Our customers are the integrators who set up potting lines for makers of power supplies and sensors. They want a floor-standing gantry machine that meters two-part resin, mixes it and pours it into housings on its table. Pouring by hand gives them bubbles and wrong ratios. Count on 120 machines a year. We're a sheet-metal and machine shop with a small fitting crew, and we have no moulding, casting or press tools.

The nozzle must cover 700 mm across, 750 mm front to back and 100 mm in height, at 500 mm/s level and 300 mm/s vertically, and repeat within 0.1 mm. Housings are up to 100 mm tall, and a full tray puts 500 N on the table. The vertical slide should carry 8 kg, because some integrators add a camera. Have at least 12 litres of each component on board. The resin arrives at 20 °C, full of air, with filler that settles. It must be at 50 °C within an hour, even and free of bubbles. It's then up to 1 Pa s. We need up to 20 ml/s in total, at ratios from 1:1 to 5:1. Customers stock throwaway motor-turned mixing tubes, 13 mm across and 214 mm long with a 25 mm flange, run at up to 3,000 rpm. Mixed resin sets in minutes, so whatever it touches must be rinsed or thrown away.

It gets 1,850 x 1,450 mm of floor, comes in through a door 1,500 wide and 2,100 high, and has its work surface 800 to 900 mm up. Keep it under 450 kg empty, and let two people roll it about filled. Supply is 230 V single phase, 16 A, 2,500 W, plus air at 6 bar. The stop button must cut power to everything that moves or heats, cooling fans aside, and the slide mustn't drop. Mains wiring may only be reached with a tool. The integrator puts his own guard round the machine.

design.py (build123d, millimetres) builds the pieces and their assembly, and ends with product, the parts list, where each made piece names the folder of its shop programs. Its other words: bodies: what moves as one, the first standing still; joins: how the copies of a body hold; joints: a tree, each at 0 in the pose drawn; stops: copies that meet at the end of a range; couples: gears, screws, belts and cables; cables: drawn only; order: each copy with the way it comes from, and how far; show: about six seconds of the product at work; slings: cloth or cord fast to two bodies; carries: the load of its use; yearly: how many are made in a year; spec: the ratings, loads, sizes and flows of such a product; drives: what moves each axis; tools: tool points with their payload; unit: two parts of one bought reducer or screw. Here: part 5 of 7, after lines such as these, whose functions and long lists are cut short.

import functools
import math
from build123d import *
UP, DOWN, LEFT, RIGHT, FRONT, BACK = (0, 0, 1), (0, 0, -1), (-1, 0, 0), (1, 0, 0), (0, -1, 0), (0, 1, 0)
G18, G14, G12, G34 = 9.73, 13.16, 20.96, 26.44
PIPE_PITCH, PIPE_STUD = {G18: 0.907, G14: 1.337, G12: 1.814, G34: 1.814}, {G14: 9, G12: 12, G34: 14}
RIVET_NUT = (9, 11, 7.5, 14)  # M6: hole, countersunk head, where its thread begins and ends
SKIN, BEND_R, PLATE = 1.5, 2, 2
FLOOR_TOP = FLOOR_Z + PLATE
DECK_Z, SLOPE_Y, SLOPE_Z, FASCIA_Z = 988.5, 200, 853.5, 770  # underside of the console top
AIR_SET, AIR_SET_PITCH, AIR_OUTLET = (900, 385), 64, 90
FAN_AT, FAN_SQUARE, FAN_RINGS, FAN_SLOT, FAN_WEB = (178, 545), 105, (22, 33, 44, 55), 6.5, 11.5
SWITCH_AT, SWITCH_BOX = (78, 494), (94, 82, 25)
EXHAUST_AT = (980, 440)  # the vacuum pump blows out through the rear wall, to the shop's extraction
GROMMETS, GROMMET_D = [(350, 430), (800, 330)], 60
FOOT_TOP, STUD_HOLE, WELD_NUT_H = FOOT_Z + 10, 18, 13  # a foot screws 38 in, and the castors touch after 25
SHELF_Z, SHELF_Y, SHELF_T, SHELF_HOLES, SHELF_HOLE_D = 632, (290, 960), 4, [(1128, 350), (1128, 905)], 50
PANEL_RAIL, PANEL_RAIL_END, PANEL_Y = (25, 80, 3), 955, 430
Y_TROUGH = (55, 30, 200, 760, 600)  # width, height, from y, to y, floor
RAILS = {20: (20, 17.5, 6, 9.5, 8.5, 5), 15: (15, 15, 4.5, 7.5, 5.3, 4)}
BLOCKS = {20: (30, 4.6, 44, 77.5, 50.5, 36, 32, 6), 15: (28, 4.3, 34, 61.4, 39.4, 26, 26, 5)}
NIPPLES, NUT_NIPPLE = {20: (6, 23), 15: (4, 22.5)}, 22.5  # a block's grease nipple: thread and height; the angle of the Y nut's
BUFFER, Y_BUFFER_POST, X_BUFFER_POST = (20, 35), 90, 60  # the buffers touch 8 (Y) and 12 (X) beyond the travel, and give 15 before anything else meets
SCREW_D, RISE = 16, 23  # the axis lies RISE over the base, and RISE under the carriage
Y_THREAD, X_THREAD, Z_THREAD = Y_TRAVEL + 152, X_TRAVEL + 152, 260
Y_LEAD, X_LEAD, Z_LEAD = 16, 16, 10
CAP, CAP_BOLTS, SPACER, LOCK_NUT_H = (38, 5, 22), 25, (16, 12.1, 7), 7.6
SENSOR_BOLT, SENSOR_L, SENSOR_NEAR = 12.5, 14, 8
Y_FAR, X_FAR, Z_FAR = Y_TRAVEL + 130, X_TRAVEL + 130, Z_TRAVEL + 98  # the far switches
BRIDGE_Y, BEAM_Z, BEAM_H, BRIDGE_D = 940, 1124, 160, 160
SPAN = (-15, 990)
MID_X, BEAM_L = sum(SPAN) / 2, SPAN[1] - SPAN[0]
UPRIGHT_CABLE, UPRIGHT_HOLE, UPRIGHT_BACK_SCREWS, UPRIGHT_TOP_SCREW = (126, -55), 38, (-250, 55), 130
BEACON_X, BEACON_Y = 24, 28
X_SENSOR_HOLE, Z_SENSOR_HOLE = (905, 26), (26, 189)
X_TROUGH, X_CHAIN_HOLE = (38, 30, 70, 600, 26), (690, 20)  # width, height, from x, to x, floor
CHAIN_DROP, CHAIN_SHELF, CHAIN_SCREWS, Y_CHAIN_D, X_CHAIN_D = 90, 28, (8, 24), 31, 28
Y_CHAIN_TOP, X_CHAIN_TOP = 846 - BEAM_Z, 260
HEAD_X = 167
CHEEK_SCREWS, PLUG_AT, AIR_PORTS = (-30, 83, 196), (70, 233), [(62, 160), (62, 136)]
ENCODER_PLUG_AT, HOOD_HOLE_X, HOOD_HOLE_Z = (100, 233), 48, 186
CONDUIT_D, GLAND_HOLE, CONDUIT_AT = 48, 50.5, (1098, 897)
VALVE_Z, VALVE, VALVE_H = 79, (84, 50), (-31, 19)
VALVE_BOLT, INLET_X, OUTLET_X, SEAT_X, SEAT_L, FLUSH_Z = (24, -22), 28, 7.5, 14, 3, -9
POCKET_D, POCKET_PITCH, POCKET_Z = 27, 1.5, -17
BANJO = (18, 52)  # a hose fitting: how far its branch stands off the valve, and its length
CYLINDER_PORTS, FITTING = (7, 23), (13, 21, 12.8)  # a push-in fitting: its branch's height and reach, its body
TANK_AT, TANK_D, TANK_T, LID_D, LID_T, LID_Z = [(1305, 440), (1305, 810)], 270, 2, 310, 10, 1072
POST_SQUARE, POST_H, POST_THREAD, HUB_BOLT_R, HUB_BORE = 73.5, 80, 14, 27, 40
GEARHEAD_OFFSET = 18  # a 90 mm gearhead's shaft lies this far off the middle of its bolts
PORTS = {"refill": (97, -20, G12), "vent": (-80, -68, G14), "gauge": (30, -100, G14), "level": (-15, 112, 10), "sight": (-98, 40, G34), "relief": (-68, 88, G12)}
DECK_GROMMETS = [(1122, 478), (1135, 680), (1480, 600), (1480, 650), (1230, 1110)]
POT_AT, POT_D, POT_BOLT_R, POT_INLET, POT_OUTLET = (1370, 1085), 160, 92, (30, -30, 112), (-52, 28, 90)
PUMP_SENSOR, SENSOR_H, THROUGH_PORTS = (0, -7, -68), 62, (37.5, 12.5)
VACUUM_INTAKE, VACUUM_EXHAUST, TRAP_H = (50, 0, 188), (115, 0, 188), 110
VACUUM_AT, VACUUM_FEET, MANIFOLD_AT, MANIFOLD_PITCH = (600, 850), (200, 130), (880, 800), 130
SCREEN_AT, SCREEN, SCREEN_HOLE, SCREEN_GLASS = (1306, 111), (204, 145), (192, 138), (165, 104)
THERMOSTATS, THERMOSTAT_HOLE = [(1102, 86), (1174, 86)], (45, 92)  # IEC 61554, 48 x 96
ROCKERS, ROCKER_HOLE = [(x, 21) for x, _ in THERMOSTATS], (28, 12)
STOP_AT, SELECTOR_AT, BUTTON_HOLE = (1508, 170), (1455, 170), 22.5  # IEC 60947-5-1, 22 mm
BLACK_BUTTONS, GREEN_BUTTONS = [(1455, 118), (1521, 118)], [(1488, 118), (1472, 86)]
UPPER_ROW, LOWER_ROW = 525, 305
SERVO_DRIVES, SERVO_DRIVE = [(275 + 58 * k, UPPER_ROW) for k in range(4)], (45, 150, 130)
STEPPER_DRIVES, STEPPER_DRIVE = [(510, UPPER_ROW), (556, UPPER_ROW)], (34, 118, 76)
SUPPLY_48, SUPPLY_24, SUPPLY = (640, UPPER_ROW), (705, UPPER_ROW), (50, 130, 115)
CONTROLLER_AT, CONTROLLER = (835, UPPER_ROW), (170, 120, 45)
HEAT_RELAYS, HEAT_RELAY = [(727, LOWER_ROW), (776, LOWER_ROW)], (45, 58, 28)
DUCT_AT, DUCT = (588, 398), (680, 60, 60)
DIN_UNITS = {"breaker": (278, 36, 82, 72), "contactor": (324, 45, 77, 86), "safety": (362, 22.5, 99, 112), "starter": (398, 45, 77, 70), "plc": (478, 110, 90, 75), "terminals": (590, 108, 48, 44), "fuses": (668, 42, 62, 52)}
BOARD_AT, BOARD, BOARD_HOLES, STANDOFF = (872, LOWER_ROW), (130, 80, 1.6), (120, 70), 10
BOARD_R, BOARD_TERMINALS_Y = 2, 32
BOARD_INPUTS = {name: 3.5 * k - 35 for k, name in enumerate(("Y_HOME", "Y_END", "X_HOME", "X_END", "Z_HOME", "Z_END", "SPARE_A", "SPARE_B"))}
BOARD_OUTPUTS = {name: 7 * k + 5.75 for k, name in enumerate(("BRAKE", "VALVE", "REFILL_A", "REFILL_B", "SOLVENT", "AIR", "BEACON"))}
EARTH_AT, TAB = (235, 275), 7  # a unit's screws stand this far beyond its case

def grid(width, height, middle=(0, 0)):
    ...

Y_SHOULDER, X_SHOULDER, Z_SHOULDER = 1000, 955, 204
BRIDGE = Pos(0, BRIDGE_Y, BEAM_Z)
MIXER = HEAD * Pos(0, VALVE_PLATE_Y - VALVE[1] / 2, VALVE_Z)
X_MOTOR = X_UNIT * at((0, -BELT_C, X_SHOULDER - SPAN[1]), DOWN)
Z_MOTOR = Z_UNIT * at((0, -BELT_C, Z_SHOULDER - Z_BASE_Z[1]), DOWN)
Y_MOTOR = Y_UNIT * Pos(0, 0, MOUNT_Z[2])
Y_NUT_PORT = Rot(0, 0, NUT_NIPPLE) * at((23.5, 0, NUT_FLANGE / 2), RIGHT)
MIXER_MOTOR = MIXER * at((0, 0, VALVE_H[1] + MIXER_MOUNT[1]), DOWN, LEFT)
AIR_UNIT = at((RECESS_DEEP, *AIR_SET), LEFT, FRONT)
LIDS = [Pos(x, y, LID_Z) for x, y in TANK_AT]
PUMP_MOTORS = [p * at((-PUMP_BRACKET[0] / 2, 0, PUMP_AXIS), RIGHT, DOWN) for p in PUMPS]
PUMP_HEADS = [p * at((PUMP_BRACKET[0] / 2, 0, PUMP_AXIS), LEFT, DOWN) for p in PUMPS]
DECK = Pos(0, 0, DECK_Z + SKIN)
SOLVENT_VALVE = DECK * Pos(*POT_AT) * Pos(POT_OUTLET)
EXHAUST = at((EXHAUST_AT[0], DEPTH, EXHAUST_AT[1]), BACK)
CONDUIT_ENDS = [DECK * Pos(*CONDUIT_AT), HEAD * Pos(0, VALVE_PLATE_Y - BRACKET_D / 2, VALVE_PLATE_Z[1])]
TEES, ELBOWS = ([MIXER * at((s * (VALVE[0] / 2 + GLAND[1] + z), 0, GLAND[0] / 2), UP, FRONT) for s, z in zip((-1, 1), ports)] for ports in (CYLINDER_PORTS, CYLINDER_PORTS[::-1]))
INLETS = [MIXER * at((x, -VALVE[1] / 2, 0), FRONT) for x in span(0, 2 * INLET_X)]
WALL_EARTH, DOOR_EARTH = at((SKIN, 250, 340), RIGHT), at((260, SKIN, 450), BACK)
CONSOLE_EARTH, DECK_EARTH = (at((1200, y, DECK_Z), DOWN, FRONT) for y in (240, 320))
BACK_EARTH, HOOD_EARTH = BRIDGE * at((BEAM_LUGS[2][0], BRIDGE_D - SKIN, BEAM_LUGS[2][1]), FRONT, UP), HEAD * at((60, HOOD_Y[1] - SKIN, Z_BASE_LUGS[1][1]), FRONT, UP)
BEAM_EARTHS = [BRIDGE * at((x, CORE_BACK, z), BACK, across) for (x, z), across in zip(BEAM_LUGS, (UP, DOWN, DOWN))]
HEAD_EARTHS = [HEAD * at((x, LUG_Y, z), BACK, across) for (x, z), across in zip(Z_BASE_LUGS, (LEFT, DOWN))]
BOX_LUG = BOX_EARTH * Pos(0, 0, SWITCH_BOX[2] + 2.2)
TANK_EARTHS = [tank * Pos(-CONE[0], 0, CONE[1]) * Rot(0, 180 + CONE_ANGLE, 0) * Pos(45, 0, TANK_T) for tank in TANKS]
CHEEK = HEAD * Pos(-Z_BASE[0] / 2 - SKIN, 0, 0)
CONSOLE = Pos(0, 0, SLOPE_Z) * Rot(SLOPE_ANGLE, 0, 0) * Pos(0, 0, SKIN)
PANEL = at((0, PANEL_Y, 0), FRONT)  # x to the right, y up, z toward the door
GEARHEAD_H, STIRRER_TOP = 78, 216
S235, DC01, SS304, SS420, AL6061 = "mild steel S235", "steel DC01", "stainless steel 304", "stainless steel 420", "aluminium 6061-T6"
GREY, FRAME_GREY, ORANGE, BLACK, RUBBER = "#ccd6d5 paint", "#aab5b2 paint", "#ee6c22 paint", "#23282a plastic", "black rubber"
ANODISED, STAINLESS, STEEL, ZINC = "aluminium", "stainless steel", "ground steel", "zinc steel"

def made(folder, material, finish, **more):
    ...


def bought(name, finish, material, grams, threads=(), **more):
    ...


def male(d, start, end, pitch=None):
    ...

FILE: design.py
def female(d, start, end, pitch=None):
    return {**male(d, start, end, pitch), "male": False}


def block_threads(size, nipple=True):
    height, _, _, length, _, along, across, deep = BLOCKS[size]
    d, z = NIPPLES[size]
    return [female(RAILS[size][5], (x, y, height), (x, y, height - deep)) for x, y in grid(along, across)] + [female(d, (length / 2, 0, z), (length / 2 - 6, 0, z))] * nipple


def copies(name, first, last):
    return [f"{name}-{k}" for k in range(first, last + 1)]


def joined(how, host, *others):
    return [[other, host, how] for other in others]


def put(way, travel, *names, **how):
    return {"put": list(names), **(how or {"from": way, "travel": travel})}


def point(place, x=0, y=0, z=0):
    return [round(v, 3) for v in (place * Pos(x, y, z)).position]


def heading(place, way=UP):
    return [round(v, 4) for v in (place * Pos(way)).position - place.position]


def joint(name, kind, on, moves, place, way=UP, **more):
    return {"name": name, "type": kind, "on": on, "moves": moves, "at": point(place), "axis": heading(place, way), **more}


def thrust(torque, lead):
    """What a ball screw of 90% efficiency pushes with, in N."""
    return round(torque * 2 * math.pi * 0.9 / lead * 1000)


def cable(d, finish, *way):
    """Straight runs from corner to corner, with bends of 3.4 diameters or of the corner's fourth number. A body's name stands before the corners that it carries."""
    body, corners = "frame", []
    for item in way:
        if isinstance(item, str):
            body = item
        else:
            corners.append((body, Vector(*item[:3]), item[3] if len(item) > 3 else 3.4 * d))
    runs = [(b[1] - a[1]).normalized() for a, b in zip(corners, corners[1:])]
    through = [(*corners[0][:2], runs[0])]
    for (body, corner, radius), before, after in zip(corners[1:], runs, runs[1:]):
        half = math.radians(before.get_angle(after)) / 2
        lead, crown = radius * math.tan(half), radius / math.cos(half) - radius
        bend = [(body, corner - before * lead, before), (body, corner + after * lead, after)]
        if half > 0.4:
            bend.insert(1, (body, corner + (after - before).normalized() * crown, (before + after).normalized()))
        through += [p for p in (bend if lead > 1 else bend[:1]) if (p[1] - through[-1][1]).length > 1]
    through.append((*corners[-1][:2], runs[-1]))
    return {"d": d, "finish": finish, "through": [[body, [round(v, 2) for v in p], [round(v, 4) for v in way]] for body, p, way in through]}

def arch(d, finish, *way, shift=(0, 0, 0)):
    """A hose that curves freely through (body, point, heading)."""
    return {"d": d, "finish": finish, "through": [[body, list(Vector(*p) + Vector(shift)), [round(v, 4) for v in Vector(*heading).normalized()]] for body, p, heading in way]}


def sleeved(hose, shift, start, end):
    """A hose that runs through the conduit, between the runs start and end."""
    inside = arch(*hose, *CONDUIT, shift=shift)
    return {**inside, "through": cable(*hose, *start)["through"][:-1] + inside["through"] + cable(*hose, "slide", *end)["through"][1:]}


def terminal(middle, size, across=0):
    """The terminal of a backplate unit on its side toward the duct."""
    (x, z), (_, height, depth) = middle, size
    return x + across, PANEL_Y - depth - 8, z + math.copysign(height / 2 - 11, DUCT_AT[1] - z)


def din(name, across=0):
    x, *size = DIN_UNITS[name]
    return terminal((x, LOWER_ROW), size, across)


def board(across, up=BOARD_TERMINALS_Y):
    """A terminal of the interface board, by its name or its place."""
    return BOARD_AT[0] + {**BOARD_INPUTS, **BOARD_OUTPUTS}.get(across, across), PANEL_Y - STANDOFF - BOARD[2], LOWER_ROW + up


def lane(k):
    return PANEL_Y - 12 - 8 * (k // 6), DUCT_AT[1] + 20 - 8 * (k % 6)


def into_duct(start, k, toward=1):
    (x, y, z), (lane_y, lane_z) = start, lane(k)
    front = min(y - 24, PANEL_Y - DUCT[2] - 30)
    return [start, (x, front, z), (x, front, lane_z), (x + 12 * toward, lane_y, lane_z)]


def link(start, end, k, d=4, finish="blue plastic"):
    """A lead from one terminal to another, along the duct: 2 x 0.5 mm2 unless d says otherwise."""
    toward = math.copysign(1, end[0] - start[0])
    if abs(end[0] - start[0]) < 60:
        front = min(start[1], end[1]) - 32
        return cable(d, finish, start, (start[0], front, start[2]), (end[0], front, end[2]), end)
    return cable(d, finish, *into_duct(start, k, toward), *into_duct(end, k, -toward)[::-1])


def mains(start, end, k):
    """Live and neutral, each a core of 2.5 mm2."""
    return [link(*[(x + shift, y, z + shift) for x, y, z in (start, end)], k + 6 * n, CORE_D, finish) for n, (shift, finish) in enumerate(((-2, "#7a4a2b plastic"), (2, "blue plastic")))]


def to_rear(start, k, x, z):
    """Round the backplate's right end, to the height z behind it."""
    y, level = lane(k)
    return [*into_duct(start, k), (x, y, level), (x, 520, level), (x, 620, z)]


def to_beam(start, k, i, j):
    """Up into the Y trough, round the rolling loop, up the right upright and through it into the beam. i (-1 to 1) and j (-1 to 2): the place in the bundle."""
    x, out = Y_CHAIN_X + 7 * i, 7 * j - 3.5
    low, high, y = Y_LOOP[1] - out, Y_LOOP[2] + out, BRIDGE_Y + UPRIGHT_CABLE[0] + out
    radius, rise = (high - low) / 2, Y_TROUGH[3] + 40 + out
    feed = [*into_duct(start, k), (x, *lane(k))] if k is not None else [start, (*start[:2], 380)]
    return [*feed, (x, rise, feed[-1][2]), (x, rise, low), (x, Y_LOOP[0] - radius, low, radius), (x, Y_LOOP[0] - radius, high, radius), "bridge", (x, y, high), (x, y, BEAM_Z + UPRIGHT_CABLE[1] + 1.5 + 7 * i)]


def x_chain(i, j):
    """Out of the beam to the X trough, round the rolling loop and in at the back of the hood."""
    y, low, high = X_CHAIN_Y + 7 * j, X_LOOP[1] + 7 * i, X_LOOP[2] - 7 * i
    port, radius, x = BEAM_Z + X_CHAIN_HOLE[1] + 7 * i, (high - low) / 2, X_CHAIN_HOLE[0] + 2 + 6 * j
    return [(x, BRIDGE_Y + UPRIGHT_CABLE[0] - 3.5 + 7 * j, port), (x, y, port), (655, y, port), (615, y, low), (X_TROUGH[3] - 40, y, low), "carriage",
            (X_LOOP[0] - radius, y, low, radius), (X_LOOP[0] - radius, y, high, radius), *[(HEAD_X + HOOD_HOLE_X + 2 + 6 * j, v, high) for v in (y, 1070)]]


def to_head(start, k, i, j):
    feed, chain = to_beam(start, k, i, j), x_chain(i, j)
    return [*feed, (850, *feed[-1][1:]), (760, *chain[0][1:]), *chain]


def to_bay(start, k, n):
    """Through the partition's front grommet and up through the shelf."""
    (y, z), i, j = lane(n), k % 5 - 2, k // 5 - 1.5
    gate_y, gate_z, x = GROMMETS[0][0] + 6.5 * i, GROMMETS[0][1] - 6.5 * j, SHELF_HOLES[0][0] + 6.5 * j
    return [*into_duct(start, n), (950, y, z), (1000, gate_y, gate_z), (x, gate_y, gate_z), (x, gate_y, 770 + 6 * j)]


def to_console(start, k, place, depth):
    return [*to_bay(start, k, 17 + k), point(CONSOLE, *place, -depth - 40), point(CONSOLE, *place, -depth)]


def air_to_bay(start, k):
    """A hose from the pump floor through the partition's rear grommet and up through the shelf."""
    i, j = k % 4 - 1.5, k // 4
    y, z, x, rise = GROMMETS[1][0] + 9 * i, GROMMETS[1][1] + 10 * j - 5, SHELF_HOLES[1][0] + 7 * i, SHELF_HOLES[1][1] - 11 + 8 * j
    top = max(start[2] + 45, z)
    return [start, (*start[:2], top), (970, y, z), (x, y, z), (x, rise, 480), (x, rise, 780)]


def to_lid(k, dx, dy, top):
    """Between the tanks and up through the deck."""
    x, y = DECK_GROMMETS[2 + k][0] + dx, DECK_GROMMETS[2 + k][1] + dy
    return [(1130, y, 820 + 2 * dx), (x, y, 820 + 2 * dx), (x, y, top)]


def stirrer_way(k):
    x, y, z = point(LIDS[k], -78 - GEARHEAD_OFFSET, 0, POST_H + GEARHEAD_H + 16)
    return [(*DECK_GROMMETS[k], 1140, 60), (x - 32 - 10 * k, y, z, 48), (x, y, z)]


def to_lug(place, level=4.3, reach=48):
    """The straight end of an earth wire in its lug: on a stud, or with level 3.3 under a screw."""
    return point(place, 0, reach, level), point(place, 0, 19, level)


def earth(stud, *way):
    return cable(4, EARTH, *way, *to_lug(stud))


def lid_port(k, name, dx, dy, z):
    return point(LIDS[k], PORTS[name][0] + dx, PORTS[name][1] + dy, z)


# Supply rails. What the C16 breaker alone protects is wired in 2.5 mm2; thinner leads lie behind the fuse row or a drive.
#   230 V 16 A: fused inlet > isolator > 30 mA breaker > terminals > fuses: fan 1 A, each thermostat's rocker 1 A, the 24 V supply 2 A
#   230 V, switched: breaker > contactor > four servo drives (2.8 A, 8.4 A peak each), the motor starter, and fuses: each heater relay 4 A, the 48 V supply 4 A
#   48 V 7.3 A: power supply > two stepper drives (4 A a phase)
#   24 V 6.5 A: power supply > motion controller, touch screen, PLC and safety relay; safety relay > interface board
#   earth: inlet > backplate > earth terminals > drives, starter, supplies, and a stud each on the cabinet, door, switch box, console top, tank deck and tanks;
#     a wire up both drag chains > beam, beam back, Z base and hood; motors by a core of their cables
# Loads and signals
#   Y, X and mixer servos: servo drives 1, 2 and 4, each by a 4 x 0.75 mm2 cable and an encoder cable; the mixer's two have a plug each
#   Z servo: servo drive 3, by a cable of 4 x 0.75 + 2 x 0.34 mm2, whose pair feeds the brake, and an encoder cable
#   Z brake (24 V 0.3 A, by way of its drive's terminals), valve solenoid, valve island, beacon: switched outputs of the interface board
#   pressure sensors: PLC inputs; at 12 bar in either line both pumps stop, so that no relief valve opens and spoils the ratio unnoticed
#   pump motors: stepper drives, 4 x 0.75 mm2; stirrer motors and vacuum pump: the starter, under the PLC, which keeps the vacuum pump off while the axes move
#   heater mats: solid-state relays under the thermostats, which read the mats' thermocouples
#   stop button: two channels of the safety relay, which drops the contactor and the interface board; the Z brake sets and the needles shut
# Air, 6 bar: air set > valve island > two refill valves, the solvent valve's pilot and purge air; only clean air leaves the island.
#   Its through ports > the solvent pot, which stays charged, and the solenoid valve > both ports of both needle cylinders
# Resin and hardener run in braided PTFE hoses of 10 mm bore, for 40 bar. A vent valve opens its tank to the breather while pouring, and to the vacuum pump for degassing.
LEAD, SIGNAL, AIR, PTFE, EARTH = "black rubber", "grey plastic", "#2f6fb5 plastic", "white plastic", "#7ab535 plastic"
CORE_D, SERVO_D, BRAKE_D = 3.6, 6.2, 7
Y_LOOP = (640, Y_TROUGH[4] + PLATE + Y_CHAIN_D / 2, BEAM_Z + Y_CHAIN_TOP - CHAIN_DROP + PLATE + Y_CHAIN_D / 2)  # where the loop begins, its lower and its upper run
X_LOOP, X_CHAIN_Y, Y_CHAIN_X = (HEAD_X - 15, BEAM_Z + X_TROUGH[4] + SKIN + X_CHAIN_D / 2, BEAM_Z + HOOD_HOLE_Z), BRIDGE_Y + BRIDGE_D + 19, SPAN[1] + 33
Y_BEND, X_BEND = ((high - low) / 2 for _, low, high in (Y_LOOP, X_LOOP))
SERVO_POWER, SERVO_ENCODER = ([terminal(p, SERVO_DRIVE, across) for p in SERVO_DRIVES] for across in (-10, 10))
ISLAND_PORTS = [(MANIFOLD_AT[0] + 25 * k - 37.5, MANIFOLD_AT[1], FLOOR_TOP + 72) for k in range(4)]
VACUUM_PORT = point(Pos(*VACUUM_AT, FLOOR_TOP + TRAP_H), *VACUUM_INTAKE)
EXHAUST_PORT = point(Pos(*VACUUM_AT, FLOOR_TOP), *VACUUM_EXHAUST)
AIR_SUPPLIES = [(MANIFOLD_AT[0] + x, MANIFOLD_AT[1] - 31, FLOOR_TOP + 37) for x in THROUGH_PORTS]
GLAND_TOPS = [point(place, z=50) for place in CONDUIT_ENDS]
CONDUIT = [("frame", GLAND_TOPS[0], UP), ("frame", point(CONDUIT_ENDS[0], z=84), UP), ("frame", (1080, 896, 1417), (-0.05, -0.03, 1)), ("frame", (1080, 854, 1660), (0.11, -0.43, 0.9)),
           ("frame", (1083, 700, 1817), (-0.28, -0.88, 0.38)), ("frame", (975, 574, 1838), (-0.88, -0.45, -0.14)), ("slide", (392, 556, 1813), (-0.93, 0.35, -0.1)),
           ("slide", (223, 718, 1730), (-0.39, 0.71, -0.58)), ("slide", point(CONDUIT_ENDS[1], z=84), DOWN), ("slide", GLAND_TOPS[1], DOWN)]
CABLES = [
    # mains, earth and fan
    cable(8, LEAD, (30, 178, 388), (135, 178, 388), (135, 88, 388), (78, 88, 420), (78, 88, 482), (78, 51.5, 482)),
    cable(8, LEAD, (78, 51.5, 506), (78, 88, 506), (190, 88, 506), (270, 290, din("breaker")[2]), din("breaker", -8)),
    cable(4, EARTH, (30, 188, 380), (EARTH_AT[0], 188, 380), (EARTH_AT[0], 380, 380), *[point(PANEL, EARTH_AT[0], EARTH_AT[1] + z, 3.3) for z in (60, 19)]),
    cable(4, LEAD, *into_duct(din("fuses", -15), 0, -1), (200, *lane(0)), (110, 231, 587), (39.5, 231, 587)),
    earth(WALL_EARTH, *into_duct(din("terminals", 10), 14, -1), (200, *lane(14)), (60, 250, 410)),
    earth(BOX_LUG, *into_duct(din("terminals", 15), 15, -1), (200, *lane(15)), (110, 60, 425)),
    earth(DOOR_EARTH, *into_duct(din("terminals", 20), 16, -1), (200, *lane(16)), (160, 250, 230), (330, 190, 200), (260, 70, 300)),
    earth(CONSOLE_EARTH, *to_bay(din("terminals", 25), 15, 14)),
    earth(DECK_EARTH, *to_bay(din("terminals", 40), -3, 13)),
    cable(4, EARTH, *to_beam(din("terminals", 45), 12, -1, -1), (890, 1055.5, 1063), *to_lug(BEAM_EARTHS[0], 3.3)),
    earth(BACK_EARTH, "bridge", *to_lug(BEAM_EARTHS[2], 3.3)[::-1]),
    cable(4, EARTH, "bridge", *to_lug(BEAM_EARTHS[1], 3.3)[::-1], (690, 1040, 1100), *x_chain(-1, -1), (235, 1030, 1322), *to_lug(HEAD_EARTHS[0], 3.3)),
    earth(HOOD_EARTH, "carriage", *to_lug(HEAD_EARTHS[1], 3.3)[::-1]),
    *[earth(stud, *to_bay(din("terminals", 30 + 5 * k), 16 + k, 15 + k)[:-2], (1200, 380 + 7 * k, 440), (*point(stud, 0, 48, 4.3)[:2], 520)) for k, stud in enumerate(TANK_EARTHS)],
    # panel wiring
    *mains(din("breaker", 8), din("contactor", -12), 0), *mains(din("breaker", 1), din("terminals", -47), 1), *mains(din("terminals", -39), din("fuses", -10), 2),
    *mains(din("contactor", 2), din("starter", -15), 1), *mains(din("contactor", 14), din("fuses", 4), 3),
    *[core for p in SERVO_DRIVES for core in mains(din("contactor", -6), terminal(p, SERVO_DRIVE), 2)],
    *[link(din("terminals", 4 * k - 32), end, 5, CORE_D, EARTH)
      for k, end in enumerate([*[terminal(p, SERVO_DRIVE, 5.5) for p in SERVO_DRIVES], *[terminal(p, SUPPLY, -8) for p in (SUPPLY_48, SUPPLY_24)], din("starter", 12)])],
    link(din("fuses", -5), terminal(SUPPLY_24, SUPPLY, -15), 2), link(din("fuses", 9), terminal(SUPPLY_48, SUPPLY, -15), 3), link(din("safety"), din("contactor", 8), 0),
    *[link(terminal(SUPPLY_48, SUPPLY, 10 * k), terminal(p, STEPPER_DRIVE, -10), 4) for k, p in enumerate(STEPPER_DRIVES)],
    *[link(terminal(SUPPLY_24, SUPPLY, 15), end, 3) for end in (terminal(CONTROLLER_AT, CONTROLLER, -75), din("plc", 45), din("safety", 5))],
    link(din("safety", 7), board(-50), 4), link(board("BRAKE"), terminal(SERVO_DRIVES[2], SERVO_DRIVE, -17), 4), link(din("plc", -36), din("starter", 16), 0), link(din("plc", 25), din("safety", -7), 1),
    *[link(terminal(CONTROLLER_AT, CONTROLLER, 10 * k - 60), end, 5) for k, end in enumerate([terminal(p, SERVO_DRIVE, 17) for p in SERVO_DRIVES] + [terminal(p, STEPPER_DRIVE) for p in STEPPER_DRIVES] + [din("plc", 35), board(0, -BOARD_TERMINALS_Y)])],
    *[link(din("fuses", 13 + 4 * k), terminal(p, HEAT_RELAY, -8), 2, 5.5, LEAD) for k, p in enumerate(HEAT_RELAYS)],
    # Y axis
    *[cable(SERVO_D, LEAD, *to_rear(start, k, 968 + 7 * k, 560), (968 + 7 * k, point(Y_MOTOR, z=z)[1], 560), (570, point(Y_MOTOR, z=z)[1], 680), point(Y_MOTOR, 82.5, 0, z), point(Y_MOTOR, 40, 0, z))
      for k, (start, z) in enumerate(((SERVO_POWER[0], -70), (SERVO_ENCODER[0], -93)))],
    cable(3, SIGNAL, *to_rear(board("Y_HOME"), 2, 982, 540), (982, 985, 540), (545, 985, 660), (545, 985, 739), (MID_X + 17, 985, 739)),
    cable(3, SIGNAL, *into_duct(board("Y_END"), 3)[:2], (820, 230, 640), (545, 200, 640), (545, 200, 739), *[(x, Y_SHOULDER - Y_FAR - SENSOR_L / 2, 739) for x in (545, MID_X + 17)]),
    cable(Y_CHAIN_D, "black plastic", (Y_CHAIN_X, Y_TROUGH[3], Y_LOOP[1]), *[(Y_CHAIN_X, Y_LOOP[0] - Y_BEND, z, Y_BEND) for z in Y_LOOP[1:]], "bridge", (Y_CHAIN_X, BRIDGE_Y + BRIDGE_D / 2 + 15, Y_LOOP[2])),
    # X axis and beacon
    *[cable(SERVO_D, LEAD, *to_beam(start, 2 + j, -1, j), (point(X_MOTOR, z=z)[0], 1062.5 + 7 * j, 1063.5, 19), (point(X_MOTOR, z=z)[0], 1062.5 + 7 * j - 4 * (j - 1), point(X_MOTOR, 40)[2]))
      for start, j, z in ((SERVO_POWER[1], 2, -50), (SERVO_ENCODER[1], 1, -73))],
    cable(3, SIGNAL, *to_beam(board("X_END"), 5, 1, 2), (880, 1076.5, 1077.5), (880, 1048, 1150), (X_SENSOR_HOLE[0], 1048, 1150), (X_SENSOR_HOLE[0], 994, 1150), (922, 1000, 1152), (940, 1000, 1153), (940, 1000, 1141)),
    cable(3, SIGNAL, "bridge", (936, 1005, 1141), (936, 1005, 1153), *[(X_SHOULDER - X_FAR - SENSOR_L / 2, 1005, z) for z in (1153, 1141)]),
    cable(4, SIGNAL, *to_beam(board("BEACON"), 6, 0, 2)[:-1], (1023, 1076.5, 870), (1030, 955, 980), (1030, 955, 1150), *[point(BRIDGE, SPAN[1] + BEACON_X, BEACON_Y, BEAM_H / 2 - z) for z in (30, 12)]),
    # head
    cable(X_CHAIN_D, "black plastic", "bridge", (X_TROUGH[3] - 20, X_CHAIN_Y, X_LOOP[1]), "carriage", *[(X_LOOP[0] - X_BEND, X_CHAIN_Y, z, X_BEND) for z in X_LOOP[1:]], (HEAD_X + 15, X_CHAIN_Y, X_LOOP[2])),
    cable(BRAKE_D, LEAD, *to_head(SERVO_POWER[2], 7, 0, 0), (215, 1040, 1282), (204, 1015, 1282), point(Z_MOTOR, 37, 8, -83)),
    cable(SERVO_D, LEAD, *to_head(SERVO_ENCODER[2], 8, 1, 0), (215, 1040, 1259), (204, 1015, 1259), point(Z_MOTOR, 37, 8, -106)),
    cable(SERVO_D, LEAD, *to_head(SERVO_POWER[3], 9, 0, -1), (132, 1070, 1310), (132, 1010, 1310), (132, 1010, 1357), point(CHEEK, 12, *PLUG_AT)),
    cable(SERVO_D, LEAD, *to_head(SERVO_ENCODER[3], 13, -1, 0), (165, 1082, 1357), (125, 1082, 1357, 19), (125, 1040, 1357, 19), point(CHEEK, 12, *ENCODER_PLUG_AT)),
    cable(6, AIR, *to_head(AIR_SUPPLIES[0], None, 0, 1)[:-1], (223, 1075, 1310), (226, 1052, 1334), (202, 1052, 1334)),
    cable(4, SIGNAL, *to_head(board("VALVE"), 10, 1, -1), (205, 1052, 1280), (181, 1052, 1280)),
    cable(3, SIGNAL, *to_head(board("Z_HOME"), 11, 1, 1), (228, 965, 1313), (195, 952, 1313), (195, 922, 1313, 9.5), (184, 922, 1313)),
    cable(3, SIGNAL, "carriage", (184, 927, 1309), (197, 927, 1309), (197, 927, 1123), (184, 927, 1123)),
    *[cable(6, LEAD, "carriage", (132, 1052, port), (101, 1052, port, 19), (122, turn, port, 19), (122, BRIDGE_Y + y, BEAM_Z + z, 19), point(CHEEK, 12, y, z)) for port, turn, (y, z) in zip((1345, 1323), (988, 1006), AIR_PORTS)],
    arch(SERVO_D, LEAD, ("carriage", point(CHEEK, -42, *PLUG_AT), LEFT), ("carriage", (8, 962, 1356), (0, -1, 0)), ("slide", (85, 850, 1348), (1, -0.2, -0.2)), ("slide", point(MIXER_MOTOR, 30, 0, -62), RIGHT)),
    arch(SERVO_D, LEAD, ("carriage", point(CHEEK, -42, *ENCODER_PLUG_AT), LEFT), ("carriage", (-4, 975, 1368), (0, -1, 0.2)), ("slide", (85, 850, 1372), (1, -0.2, -0.2)), ("slide", point(MIXER_MOTOR, 30, 0, -85), RIGHT)),
    *[arch(6, LEAD, ("carriage", point(CHEEK, -18, y, z), LEFT), ("carriage", (-12, 940, 1272 - 6 * k), (0, -1, 0.05)), ("slide", (x, 826 - 42 * k, 1288 - 6 * k), (1, -0.2 + 0.4 * k, -0.05 * k)), ("slide", point(TEES[k], z=sum(FITTING[:2])), DOWN))
      for k, (x, (y, z)) in enumerate(zip((55, 160), AIR_PORTS))],
    *[cable(6, LEAD, "slide", *[point(fitting, x, 0, FITTING[0]) for fitting, x in ((tee, FITTING[1]), (tee, reach), (elbow, reach), (elbow, FITTING[1]))])
      for tee, elbow, reach in zip(TEES, ELBOWS[::-1], (58, 65))],
    # console
    cable(5.5, SIGNAL, *to_console(terminal(CONTROLLER_AT, CONTROLLER, 30), 0, SCREEN_AT, 32)),
    cable(5.5, "yellow plastic", *to_console(din("safety", -5), 1, STOP_AT, 48)),
    *[cable(4, SIGNAL, *to_console(din("plc", 8 * k - 40), 2 + k, place, 48)) for k, place in enumerate((SELECTOR_AT, *BLACK_BUTTONS, *GREEN_BUTTONS))],
    *[cable(4, LEAD, *to_console(terminal(relay, HEAT_RELAY), 7 + k, place, 70)) for k, (relay, place) in enumerate(zip(HEAT_RELAYS, THERMOSTATS))],
    *[cable(4, LEAD, point(CONSOLE, *rocker, -16), point(CONSOLE, *rocker, -92), point(CONSOLE, x, s - 30, -92), point(CONSOLE, x, s - 30, -70)) for rocker, (x, s) in zip(ROCKERS, THERMOSTATS)],
    *[cable(4, LEAD, *to_bay(din("fuses", 17 * k - 18), 18 + k, 34 + k), point(CONSOLE, x + 9, s, -110), point(CONSOLE, x + 9, s, -16)) for k, (x, s) in enumerate(ROCKERS)],
    *[cable(4, SIGNAL, (x - TANK_D / 2 - 1.5, y, 880), (1112 - 6 * k, y, 880), (1112 - 6 * k, 290, 880), point(CONSOLE, u, s + 30, -110), point(CONSOLE, u, s + 30, -70)) for k, ((x, y), (u, s)) in enumerate(zip(TANK_AT, THERMOSTATS))],
    # tanks and pumps
    *[cable(5.5, LEAD, *to_bay(terminal(relay, HEAT_RELAY, 12), 9 + k, 26 + k), (1125, y, 775), (x - TANK_D / 2 - 1.5, y, 775)) for k, (relay, (x, y)) in enumerate(zip(HEAT_RELAYS, TANK_AT))],
    *[cable(5.5, LEAD, *to_bay(din("starter", 8 * k - 8), 11 + k, 28 + k), (*DECK_GROMMETS[k], 800), *stirrer_way(k)) for k in (0, 1)],
    *[cable(14, LEAD, (*DECK_GROMMETS[k], DECK_Z + 4), *stirrer_way(k)) for k in (0, 1)],
    *[cable(4, SIGNAL, *to_bay(din("plc", 8 * k + 8), 13 + k, 30 + k), *to_lid(k, -5, 0, 1130), lid_port(k, "level", 150, 0, 58), lid_port(k, "level", 0, 0, 58), lid_port(k, "level", 0, 0, 8)) for k in (0, 1)],
    *[cable(5.5, LEAD, *into_duct(terminal(drive, STEPPER_DRIVE, 10), 32 + k), (950, *lane(32 + k)), (1000, 346 + 8 * k, 411), (1099, 346 + 8 * k, 411), (1099, 346 + 8 * k, 320), (1099, y, 320), point(PUMP_MOTORS[k], -36, 0, -126))
      for k, (drive, (_, y)) in enumerate(zip(STEPPER_DRIVES, TANK_AT))],
    *[cable(4, SIGNAL, *into_duct(din("plc", 29 + 11 * k), 36 + k), (950, *lane(36 + k)), *[(x, 338 + 24 * k, 412) for x in (1000, 1500 + 6 * k)], *[point(pump, *PUMP_SENSOR[:2], z) for z in (-165 - 6 * k, PUMP_SENSOR[2] - SENSOR_H)])
      for k, pump in enumerate(PUMP_HEADS)],
    cable(6, LEAD, *to_rear(din("starter", 8), 12, 975, 330), (500, 700, 330), (500, VACUUM_AT[1], 370), (500, VACUUM_AT[1], FLOOR_TOP + 143)),
    cable(5.5, SIGNAL, *to_rear(board("REFILL_B"), 13, 985, 300), (985, 855, 290), (917, 855, 290), (917, 855, FLOOR_TOP + 62)),
    # air, vacuum, solvent, resin and hardener
    cable(8, AIR, point(AIR_UNIT, 38, 0, 35), point(AIR_UNIT, AIR_OUTLET, 0, 35), (790, AIR_SET[0] - AIR_OUTLET, AIR_SET[1]), (790, MANIFOLD_AT[1], FLOOR_TOP + 17), (MANIFOLD_AT[0] - 52, MANIFOLD_AT[1], FLOOR_TOP + 17)),
    *[cable(6, AIR, *air_to_bay(ISLAND_PORTS[k], k), *to_lid(k, 3, 4, 1142), *[lid_port(k, "refill", *p) for p in way], lid_port(k, "refill", 0, -43, 122))
      for k, way in enumerate(([(-39, 100, 70), (-39, -65, 96), (0, -65, 122)], [(0, -90, 122)]))],
    *[cable(6, "clear", *air_to_bay((VACUUM_PORT[0], VACUUM_PORT[1] + 7 * k - 3.5, VACUUM_PORT[2]), 4 + k), *to_lid(k, 3, -4, 1110), (1330, 625, 1120), lid_port(k, "vent", -10, 90 - 170 * k, 50), lid_port(k, "vent", -5, 45 - 90 * k, 100), lid_port(k, "vent", 0, 0, 100), lid_port(k, "vent", 0, 0, 75.4)) for k in (0, 1)],
    cable(12, "clear", EXHAUST_PORT, (*EXHAUST_PORT[:2], EXHAUST_AT[1]), (EXHAUST_PORT[0], 1020, EXHAUST_AT[1]), (EXHAUST_AT[0], 1020, EXHAUST_AT[1]), point(EXHAUST, z=-12)),
    cable(6, AIR, *air_to_bay(AIR_SUPPLIES[1], 2), (1225, 1110, 820), (1225, 1110, 1175), point(DECK * Pos(*POT_AT), *POT_INLET[:2], 185), point(DECK * Pos(*POT_AT), *POT_INLET)),
    cable(6, AIR, *air_to_bay(ISLAND_PORTS[2], 3), (1230, 1104, 820), (1230, 1104, point(SOLVENT_VALVE, z=54)[2]), *[point(SOLVENT_VALVE, x, 0, 54) for x in (-50, -28)]),
    *[cable(20, "clear", (x, y, 570.8), (x, y, 500), point(pump, -140, 0, -42), point(pump, -62, 0, -42)) for (x, y), pump in zip(TANK_AT, PUMP_HEADS)],
    arch(CONDUIT_D, "#2b3236 rubber", *CONDUIT),
    *[sleeved((12, PTFE), (dx, 3, 0), [point(pump, 0, -44, -42), point(pump, 0, -95, -42), point(pump, -100, -95, -42), *[(SHELF_HOLES[1][0] + dx, SHELF_HOLES[1][1] + 11, z) for z in (470, 760)],
                                       *[point(CONDUIT_ENDS[0], dx, 3, z) for z in (-90, 50)]],
              [*[point(CONDUIT_ENDS[1], dx, 3, z) for z in (50, -27)], *[point(inlet, 0, z, BANJO[0]) for z in (160, BANJO[1])]])
      for dx, pump, inlet in zip((-7, 7), PUMP_HEADS, INLETS)],
    *[sleeved((6, finish), (dx, -10, 0), [*start, *[point(CONDUIT_ENDS[0], dx, -10, z) for z in (-130, 50)]],
              [*[point(CONDUIT_ENDS[1], dx, -10, z) for z in (50, -20)], *[point(MIXER, 1.5 * dx, -41, z) for z in (170, FLUSH_Z + 22)]])
      for dx, finish, start in ((4, PTFE, [point(SOLVENT_VALVE, -28, 0, 22), (1234, 1110, point(SOLVENT_VALVE, z=22)[2]), (1234, 1110, 860)]), (-4, AIR, air_to_bay(ISLAND_PORTS[3], 6)))],
]

product = {
    "name": "Two-part glue dispensing gantry machine",
    "yearly": 120,
    "pieces": {
        "Base rail": made("base_rail", S235, FRAME_GREY),
        "Base end": made("base_end", S235, FRAME_GREY),
        "Cross tube": made("cross_tube", S235, FRAME_GREY),
        "Post": made("post", S235, FRAME_GREY),
        "Top rail": made("top_rail", S235, FRAME_GREY),
        "Girder": made("girder", S235, FRAME_GREY),
        "Stub": made("stub", S235, FRAME_GREY),
        "End bearer": made("end_bearer", S235, FRAME_GREY),
        "Table bearer": made("table_bearer", S235, FRAME_GREY),
        "Screw bed": made("screw_bed", S235, FRAME_GREY),
        "Panel rail": made("panel_rail", S235, FRAME_GREY),
        "Foot plate": made("foot_plate", S235, FRAME_GREY),
        "Tank shelf": made("tank_shelf", S235, FRAME_GREY),
        "Rail seat": made("rail_seat", S235, FRAME_GREY),
        "Bellows ledge": made("bellows_ledge", S235, GREY),
        "Door hook": made("door_hook", S235, GREY),
        "Floor": made("floor", DC01, GREY),
        "Partition": made("partition", DC01, GREY),
        "Runner bracket": made("runner_bracket", DC01, GREY),
        "Drawer roof": made("drawer_roof", DC01, GREY),
        "Y trough": made("y_trough", DC01, GREY),
        "Wiring guard": made("wiring_guard", DC01, GREY),
        "Left wall": made("left_wall", DC01, GREY),
        "Right wall": made("right_wall", DC01, GREY),
        "Console wall": made("console_wall", DC01, GREY),
        "Front band": made("front_band", DC01, GREY),
        "Corner panel": made("corner_panel", DC01, GREY),
        "Console front": made("console_front", DC01, GREY),
        "Rear wall": made("rear_wall", DC01, GREY),
        "Service cover": made("service_cover", DC01, GREY),
        "Motor cover": made("motor_cover", DC01, GREY),
        "Guard cover": made("guard_cover", DC01, GREY),
        "Recess liner": made("recess_liner", DC01, GREY),
        "Door": made("door", DC01, ORANGE),
        "Drawer front": made("drawer_front", DC01, ORANGE),
        "Drawer box": made("drawer_box", DC01, ORANGE),
        "Switch box": made("switch_box", DC01, ORANGE),
        "Left cover": made("left_cover", DC01, ORANGE),
        "Right cover": made("right_cover", DC01, ORANGE),
        "Beam cover": made("beam_cover", DC01, ORANGE),
        "Beam back": made("beam_back", DC01, ORANGE),
        "X trough": made("x_trough", DC01, ORANGE),
        "Left cheek": made("left_cheek", DC01, ORANGE),
        "Right cheek": made("right_cheek", DC01, ORANGE),
        "Cheek cover": made("cheek_cover", DC01, ORANGE),
        "Hood": made("hood", DC01, ORANGE),
        "Table": made("table", AL6061, ANODISED),
        "Work plate": made("work_plate", AL6061, ANODISED),
        "Fixed block": made("fixed_block", AL6061, ANODISED),
        "Floating block": made("floating_block", AL6061, ANODISED),
        "Nut housing": made("nut_housing", AL6061, ANODISED),
        "Y motor mount": made("y_motor_mount", AL6061, ANODISED),
        "Bridge foot": made("bridge_foot", AL6061, ANODISED),
        "Cross member": made("cross_member", AL6061, ANODISED),
        "Upright": made("upright", AL6061, ANODISED),
        "Saddle": made("saddle", AL6061, ANODISED),
        "Z base": made("z_base", AL6061, ANODISED),
        "Z motor plate": made("z_motor_plate", AL6061, ANODISED),
        "Riser": made("riser", AL6061, ANODISED),
        "Tube guide": made("tube_guide", AL6061, ANODISED),
        "Gland plate": made("gland_plate", AL6061, ANODISED),
        "Mixer mount": made("mixer_mount", AL6061, ANODISED),
        "Valve plate": made("valve_plate", AL6061, "#eef0f2 anodised aluminium"),
        "Beam": made("beam", "aluminium 6063-T6", ANODISED),
        "Conduit bracket": made("conduit_bracket", SS304, STAINLESS),
        "Tank shell": made("tank_shell", SS304, STAINLESS),
        "Tank bottom": made("tank_bottom", SS304, STAINLESS),
        "Tank outlet": made("tank_outlet", SS304, STAINLESS),
        "Tank foot ring": made("tank_foot_ring", SS304, STAINLESS),
        "Tank flange": made("tank_flange", SS304, STAINLESS),
        "Clevis": made("clevis", SS304, STAINLESS),
        "Tank lid": made("tank_lid", SS304, STAINLESS),
        "Stirrer hub": made("stirrer_hub", SS304, STAINLESS),
        "Stirrer post": made("stirrer_post", SS304, STAINLESS),
        "Stirrer shaft": made("stirrer_shaft", SS304, STAINLESS),
        "Stirrer sleeve": made("stirrer_sleeve", SS304, STAINLESS),
        "Paddle": made("paddle", SS304, STAINLESS),
        "Drip tray": made("drip_tray", SS304, STAINLESS),
        "Needle": made("needle", SS420, STAINLESS),
        "Mixer shaft": made("mixer_shaft", SS420, STAINLESS),
        "Needle seat": made("needle_seat", "acetal (POM)", "white plastic"),
        "Nut packer": made("nut_packer", S235, "blackened steel"),
        "Console top": made("console_top", SS304, "#7f8c88 brushed stainless steel"),
        "Tank deck": made("tank_deck", SS304, "#7f8c88 brushed stainless steel"),
        "Valve body": made("valve_body", SS304, STAINLESS, threads=[female(POCKET_D, (0, 0, VALVE_H[0]), (0, 0, VALVE_H[0] + 11), POCKET_PITCH)]),
        "Mixer nut": made("mixer_nut", SS304, STAINLESS, threads=[male(POCKET_D, (0, 0, -1.5), (0, 0, -11), POCKET_PITCH)]),
        "Bearing cap": made("bearing_cap", S235, ZINC),
        "Pump bracket": made("pump_bracket", S235, ZINC),
        "Chain bracket": made("chain_bracket", DC01, ZINC),
        "Bearing spacer": made("bearing_spacer", "steel C45", "blackened steel"),
        "Backplate": made("backplate", S235, ZINC),
        "Interface board": made("interface_board", "FR4", "green plastic"),
        "Rivet nut": bought("blind rivet nut M6, countersunk head, sheet 1.5-4, steel", ZINC, "steel", 3.4, [female(6, (0, 0, -RIVET_NUT[2]), (0, 0, -RIVET_NUT[3]))]),
        "Earth stud": bought("weld stud M4 x 12, ISO 13918 PT, stainless", STAINLESS, "stainless steel 304", 1.2, [male(4, (0, 0, 2), (0, 0, 12))]),
        "Long earth stud": bought("weld stud M4 x 40, ISO 13918 PT, stainless", STAINLESS, "stainless steel 304", 4.0, [male(4, (0, 0, 2), (0, 0, 40))]),
        "Door pin": {"bought": "ISO2338 8x12"},
        "Earth lock washer": bought("toothed lock washer DIN 6798 A 4.3", ZINC, "spring steel", 0.2),
        "Earth lug": bought("ring terminal M4 for 2.5 mm2, tinned", "tin", "copper", 1.5),
        "Nut M4": {"bought": "ISO4032 M4"},
        "Weld nut": bought("hexagon weld nut DIN 929 M16, plain", FRAME_GREY, "mild steel S235", 28, [female(16, (0, 0, 0), (0, 0, WELD_NUT_H))]),
        "Clinch nut M6": {"bought": "CLINCH M6"},
        "Clinch nut M4": {"bought": "CLINCH M4"},
        "Clinch nut M5": {"bought": "CLINCH M5"},
        "Levelling foot": bought("levelling foot M16, 130 high, steel base 90 with rubber pad, 800 kg", "chrome", "steel", 620, [male(16, (0, 0, 52), (0, 0, FOOT_TOP))]),
        "Foot pad": bought("levelling foot M16, 130 high, steel base 90 with rubber pad, 800 kg", "#b07a5c rubber", "rubber NBR", 50),
        "Foot nut": {"bought": "ISO4035 M16"},
        "Castor fork": bought("heavy-duty swivel castor, top plate 70 x 62, 63 x 28 nylon wheel, 200 kg", ZINC, "steel", 370),
        "Castor wheel": bought("heavy-duty swivel castor, top plate 70 x 62, 63 x 28 nylon wheel, 200 kg", "#dcdccb plastic", "PA6", 70),
        "Cap screw M6x12": {"bought": "ISO4762 M6x12"},
        "Fan frame": bought("fan 120 x 38, 230 V 20 W", BLACK, "aluminium A380", 420, [female(4, (x, y, 0), (x, y, 10)) for x, y in grid(FAN_SQUARE, FAN_SQUARE)]),
        "Fan rotor": bought("fan 120 x 38, 230 V 20 W", "#c8cccc plastic", "PBT-GF30", 110),
        "Button screw M4x10": {"bought": "ISO7380 M4x10"},
        "Mains inlet": bought("IEC 60320 C20 inlet with fuse and terminal shroud, snap-in, 250 V 16 A", "#8f9c9a plastic", "PA6 V0", 35),
        "Isolator": bought("rotary isolator switch, 2 poles, 250 V 25 A, with terminal shrouds, central fixing M22", BLACK, "PA6 V0", 140, [male(22, (0, 0, 0), (0, 0, SWITCH_BOX[2] + 7.5), 1)]),
        "Panel nut M22": bought("panel nut M22x1", ZINC, "steel", 5, [female(22, (0, 0, 0), (0, 0, 4), 1)]),
        "Isolator handle": bought("isolator handle for a 6 mm square shaft", "#c8340f plastic", "PA6", 18),
        "Air set": bought("air filter and regulator G1/4 with bracket, 10 bar", "#c9cfd0 paint", "aluminium A380", 380, [female(G14, (-22, 0, 35), (-10, 0, 35), PIPE_PITCH[G14]), female(G18, (0, 0, 57), (0, 0, 48), PIPE_PITCH[G18])]),
        "Air gauge": bought("pressure gauge 42 mm, G1/8 at the back, 10 bar", BLACK, "steel", 60, [male(G18, (0, 0, 57), (0, 0, 50), PIPE_PITCH[G18])]),
        "Inlet elbow": bought("street elbow G1/4, brass, nickel plated", "chrome", "brass C360", 55, [male(G14, (0, 0, 0), (0, 0, -9), PIPE_PITCH[G14]), female(G14, (20, 0, 12), (9, 0, 12), PIPE_PITCH[G14])]),
        "Air plug": bought("quick-coupling plug G1/4, 7.2 bore", ZINC, "steel", 22, [male(G14, (0, 0, 0), (0, 0, -9), PIPE_PITCH[G14])]),
        "Cap screw M5x8": {"bought": "ISO4762 M5x8"},
        "Large grommet": bought("rubber grommet for a 60 mm hole", RUBBER, "rubber EPDM", 6),
        "Grommet": bought("rubber grommet for a 36 mm hole", RUBBER, "rubber EPDM", 6),
        "Small grommet": bought("rubber grommet for a 24 mm hole", RUBBER, "rubber EPDM", 6),
        "Shelf grommet": bought("rubber grommet for a 50 mm hole in 4 mm sheet", RUBBER, "rubber EPDM", 8),
        "Exhaust union": bought("push-in bulkhead union for 12 mm tube, M20x1", BLACK, "brass C360", 48, [male(20, (0, 0, 0), (0, 0, -12), 1)]),
        "Panel nut M20": bought("panel nut M20x1", ZINC, "steel", 5, [female(20, (0, 0, 0), (0, 0, 4), 1)]),
        "Cable bush": bought("flanged rubber cable sleeve for a 38 mm hole, 15 long", RUBBER, "rubber EPDM", 5),
        "Blanking plug": bought("rubber blanking plug for a 12 mm hole", RUBBER, "rubber EPDM", 1),
        "Button screw M4x8": {"bought": "ISO7380 M4x8"},
        "Pump motor": bought("stepper motor NEMA 23, 1.2 N m 4 A 48 V, with planetary gearbox 10:1", BLACK, "steel", 2000),
        "Pump motor shaft": bought("stepper motor NEMA 23, 1.2 N m 4 A 48 V, with planetary gearbox 10:1", STEEL, "steel", 110),
        "Cap screw M5x16": {"bought": "ISO4762 M5x16"},
        "Coupling": bought("flexible shaft coupling 30 x 35, bores 10 and 14 with keyways, 10 N m", "aluminium", "aluminium 6061", 55, [female(5, (-r, 0, z), (-15, 0, z)) for r, z in ((5, 6), (7, 29))]),
        "Gear pump": bought("gear metering pump, stainless, 12 cc a turn, with relief valve 20 bar and compression fittings", STAINLESS, "stainless steel 316", 1500,
                            [female(G14, PUMP_SENSOR, list(Vector(PUMP_SENSOR) + (0, 0, 11)), PIPE_PITCH[G14])]),
        "Gear pump shaft": bought("gear metering pump, stainless, 12 cc a turn, with relief valve 20 bar and compression fittings", STEEL, "stainless steel 420", 60),
        "Pressure sensor": bought("pressure sensor G1/4, flush diaphragm, 25 bar, 24 V, with switching output", STAINLESS, "stainless steel 316", 70, [male(G14, (0, 0, 0), (0, 0, -9), PIPE_PITCH[G14])]),
        "Set screw M5x8": {"bought": "ISO4026 M5x8"},
        "Cap screw M6x16": {"bought": "ISO4762 M6x16"},
        "Vacuum pump": bought("rotary vane vacuum pump 4 l/s, 230 V 370 W, with oil mist filter", "#5d6b75 paint", "aluminium A380", 11000, [female(G14, VACUUM_INTAKE, list(Vector(VACUUM_INTAKE) - (0, 0, 12)), PIPE_PITCH[G14])]),
        "Vacuum trap": bought("liquid trap for a vacuum line, G1/4, with float stop and two push-in ports", "#c9cfd0 paint", "aluminium A380", 240, [male(G14, (0, 0, 0), (0, 0, -9), PIPE_PITCH[G14])]),
        "Valve island": bought("manifold of four 3/2 solenoid valves, 24 V 3 W each, with two through ports", "aluminium", "aluminium 6061", 900),
        "Servo drive": bought("AC servo drive 230 V 400 W, 2.8 A, 8.4 A peak", BLACK, "PC-ABS V0", 900),
        "Stepper drive": bought("stepper drive 48 V 5.6 A", BLACK, "PC-ABS V0", 280),
        "Supply 48 V": bought("enclosed power supply 230 V to 48 V 350 W", "aluminium", "aluminium 5052", 760),
        "Supply 24 V": bought("enclosed power supply 230 V to 24 V 150 W", "aluminium", "aluminium 5052", 600),
        "Motion controller": bought("six-axis motion controller 24 V 10 W", "#39506b paint", "aluminium 5052", 650),
        "Heater relay": bought("solid-state relay 250 V 25 A", BLACK, "PC-ABS V0", 110),
        "DIN rail": bought("DIN rail TH 35 x 7.5, 450 long", ZINC, "steel", 150),
        "Wiring duct": bought("slotted wiring duct 60 x 60, 680 long", "grey plastic", "PVC", 260),
        "Button screw M4x6": {"bought": "ISO7380 M4x6"},
        "Terminal row": bought("row of DIN rail terminals 2.5 mm2, 24 A, each with DIN rail clip", "grey plastic", "PA6 V0", 180),

        "Fuse row": bought("row of seven fuse terminals for 5 x 20 fuses, 250 V 6.3 A, each with DIN rail clip", BLACK, "PA6 V0", 110),
        "PLC": bought("PLC 24 V 12 W, 24 inputs and 16 outputs, with DIN rail clip", "#d8d8d0 plastic", "PA6 V0", 400),
        "Motor starter": bought("three-channel motor starter 250 V 3 A with overload trip, 24 V coils, with DIN rail clip", "grey plastic", "PA6 V0", 180),
        "Safety relay": bought("two-channel safety relay 24 V, with DIN rail clip", "yellow plastic", "PA6 V0", 190),
        "Contactor": bought("contactor 250 V 18 A, 24 V coil, with DIN rail clip", "#d8d8d0 plastic", "PA6 V0", 480),
        "Breaker": bought("residual-current circuit breaker 2 poles C16, 30 mA, with DIN rail clip", "white plastic", "PA6 V0", 220),
        "Standoff": bought("hexagon standoff M3 x 10, male and female", "brass", "brass C360", 2, [male(3, (0, 0, 0), (0, 0, -6)), female(3, (0, 0, STANDOFF), (0, 0, STANDOFF - 7))]),
        "Cap screw M3x6": {"bought": "ISO4762 M3x6"},
        "Cap screw M6x20": {"bought": "ISO4762 M6x20"},
        "Y ball screw": bought("ball screw and nut 16 x 16, thread 902 long, C7, with keyseat", STEEL, "bearing steel", 1450, [male(SCREW_D, (0, 0, 0), (0, 0, Y_THREAD), Y_LEAD), male(12, (0, 0, -21), (0, 0, -33), 1)]),
        "Y ball nut": bought("ball screw and nut 16 x 16, thread 902 long, C7, with keyseat", STEEL, "bearing steel", 210, [female(SCREW_D, (0, 0, 0), (0, 0, 45), Y_LEAD), female(6, point(Y_NUT_PORT), point(Y_NUT_PORT, z=-6))]),
        "X ball screw": bought("ball screw and nut 16 x 16, thread 852 long, C7, with keyseat and flush grease nipple", STEEL, "bearing steel", 1390, [male(SCREW_D, (0, 0, 0), (0, 0, X_THREAD), X_LEAD), male(12, (0, 0, -21), (0, 0, -33), 1)]),
        "X ball nut": bought("ball screw and nut 16 x 16, thread 852 long, C7, with keyseat and flush grease nipple", STEEL, "bearing steel", 210, [female(SCREW_D, (0, 0, 0), (0, 0, 45), X_LEAD)]),
        "Z ball screw": bought("ball screw and nut 16 x 10, thread 260 long, C7, with keyseat and flush grease nipple", STEEL, "bearing steel", 480, [male(SCREW_D, (0, 0, 0), (0, 0, Z_THREAD), Z_LEAD), male(12, (0, 0, -21), (0, 0, -33), 1)]),
        "Z ball nut": bought("ball screw and nut 16 x 10, thread 260 long, C7, with keyseat and flush grease nipple", STEEL, "bearing steel", 210, [female(SCREW_D, (0, 0, 0), (0, 0, 45), Z_LEAD)]),
        "Cap screw M5x20": {"bought": "ISO4762 M5x20"},
        "Thrust bearing inner ring": bought("angular contact ball bearing 7001, 12 x 28 x 8", STEEL, "bearing steel", 7),
        "Thrust bearing outer ring": bought("angular contact ball bearing 7001, 12 x 28 x 8", STEEL, "bearing steel", 14),
        "Cap screw M4x12": {"bought": "ISO4762 M4x12"},
        "Lock nut": bought("self-locking slotted nut GUK M12x1", "blackened steel", "steel", 12, [female(12, (0, 0, 0), (0, 0, LOCK_NUT_H), 1)]),
        "End bearing inner ring": {"bought": "BEARING 6000"},
        "End bearing outer ring": {"bought": "BEARING 6000"},
        "E clip": {"bought": "DIN6799 8"},
        "Key": bought("parallel key DIN 6885 A 3 x 3 x 14", STEEL, "steel C45", 0.9),
        "Grease nipple M6": bought("grease nipple DIN 71412 B M6, 45 degrees", ZINC, "steel", 5, [male(6, (0, 0, 0), (0, 0, -4.5))]),
        "Grease nipple M4": bought("grease nipple M4, 45 degrees", ZINC, "steel", 3, [male(4, (0, 0, 0), (0, 0, -4.5))]),
        "Buffer": bought("cellular polyurethane buffer 20 x 35 on a steel base, stud M6, 12 J", "#d8c070 rubber", "polyurethane rubber", 6),
        "Buffer base": bought("cellular polyurethane buffer 20 x 35 on a steel base, stud M6, 12 J", ZINC, "steel", 7, [male(6, (0, 0, 0), (0, 0, -10))]),
        "Y buffer post": bought("hexagon spacer M6 x 90, 17 across flats, male and female", ZINC, "steel", 176, [male(6, (0, 0, 0), (0, 0, -10)), female(6, (0, 0, Y_BUFFER_POST), (0, 0, Y_BUFFER_POST - 14))]),
        "X buffer post": bought("hexagon spacer M6 x 60, 17 across flats, male and female", ZINC, "steel", 117, [male(6, (0, 0, 0), (0, 0, -10)), female(6, (0, 0, X_BUFFER_POST), (0, 0, X_BUFFER_POST - 14))]),
        "Front bellows": bought("flat bellows cover 60 x 10, 60 folds, polyurethane-coated cloth, self-adhesive end plates", "#8d9694 cloth", "cloth", 45),
        "Rear bellows": bought("flat bellows cover 60 x 10, 55 folds, polyurethane-coated cloth, self-adhesive end plates", "#8d9694 cloth", "cloth", 35),
        "Cup holder": bought("drop-in cup holder 100 x 43, stainless", STAINLESS, "stainless steel 304", 145),
        "Purge cup": bought("disposable mixing cup 95 x 45", "#f6f6f8 plastic", "PP", 9),
        "Photo switch": bought("photoelectric switch 34 x 14 x 12, range set from 5 to 30 mm, 24 V NPN", BLACK, "PBT-GF30", 20),
        "Stop pin": bought("steel stop pin 16 x 18 with a polyurethane jacket, stud M5", ZINC, "steel C45", 14, [male(5, (0, 0, 0), (0, 0, -8))]),
        "Stop jacket": bought("steel stop pin 16 x 18 with a polyurethane jacket, stud M5", RUBBER, "polyurethane rubber", 2),
        "Y rail": bought("profile rail and carriage 20, standard, 960 long, 17.8 kN", STEEL, "bearing steel", 2120),
        "Y block": bought("profile rail and carriage 20, standard, 960 long, 17.8 kN", STEEL, "bearing steel", 300, block_threads(20)),
        "Cap screw M3x16": {"bought": "ISO4762 M3x16"},
        "Y servo": bought("AC servo motor 60 mm, 400 W 230 V, 1.27 N m, 17-bit encoder", BLACK, "aluminium A380", 1100),
        "Y servo shaft": bought("AC servo motor 60 mm, 400 W 230 V, 1.27 N m, 17-bit encoder", STEEL, "steel C45", 82),
        "Cap screw M5x45": {"bought": "ISO4762 M5x45"},
        "Cap screw M5x12": {"bought": "ISO4762 M5x12"},
        "Cap screw M5x30": {"bought": "ISO4762 M5x30"},
        "Dowel": {"bought": "ISO2338 5x20"},
        "Cap screw M6x30": {"bought": "ISO4762 M6x30"},
        "Cap screw M6x25": {"bought": "ISO4762 M6x25"},
        "Countersunk screw M6x30": {"bought": "ISO10642 M6x30"},
        "Countersunk screw M6x20": {"bought": "ISO10642 M6x20"},
        "X rail": bought("profile rail and carriage 15, standard, 900 long, 11.4 kN", STEEL, "bearing steel", 1305),
        "X block": bought("profile rail and carriage 15, standard, 900 long, 11.4 kN", STEEL, "bearing steel", 180, block_threads(15)),
        "Cap screw M4x20": {"bought": "ISO4762 M4x20"},
        "X servo": bought("AC servo motor 60 mm, 200 W 230 V, 0.64 N m, 17-bit encoder", BLACK, "aluminium A380", 750),
        "X servo shaft": bought("AC servo motor 60 mm, 200 W 230 V, 0.64 N m, 17-bit encoder", STEEL, "steel C45", 82),
        "Washer M5": {"bought": "ISO7089 M5"},
        "Screw pulley": bought("timing pulley HTD 3M, 30 teeth, 9 mm belt, bore 10 with keyway", "aluminium", "aluminium 6061", 27, [female(4, (-5, 0, 3.5), (-13, 0, 3.5))]),
        "Motor pulley": bought("timing pulley HTD 3M, 30 teeth, 9 mm belt, bore 14 with keyway", "aluminium", "aluminium 6061", 23, [female(4, (-7, 0, 3.5), (-13, 0, 3.5))]),
        "Belt": bought("timing belt HTD 252-3M-9, endless", RUBBER, "rubber", 7, flexible=True),
        "Nut M5": {"bought": "ISO4032 M5"},
        "Set screw M4x6": {"bought": "ISO4026 M4x6"},
        "Beacon base": bought("signal beacon 34 mm, red LED, 24 V 1 W", "#d9672e plastic", "PC", 25, [male(12, (0, 0, 0), (0, 0, -12), 1)]),
        "Beacon lens": bought("signal beacon 34 mm, red LED, 24 V 1 W", "#b3202a plastic", "PC", 20),
        "Panel nut M12": bought("panel nut M12x1", ZINC, "steel", 2, [female(12, (0, 0, 0), (0, 0, 3), 1)]),
        "Z rail": bought("profile rail and carriage 15, standard, 240 long, 11.4 kN", STEEL, "bearing steel", 350),
        "Z block": bought("profile rail and carriage 15, standard, 240 long, 11.4 kN", STEEL, "bearing steel", 180, block_threads(15, False)),
        "Cap screw M4x10": {"bought": "ISO4762 M4x10"},
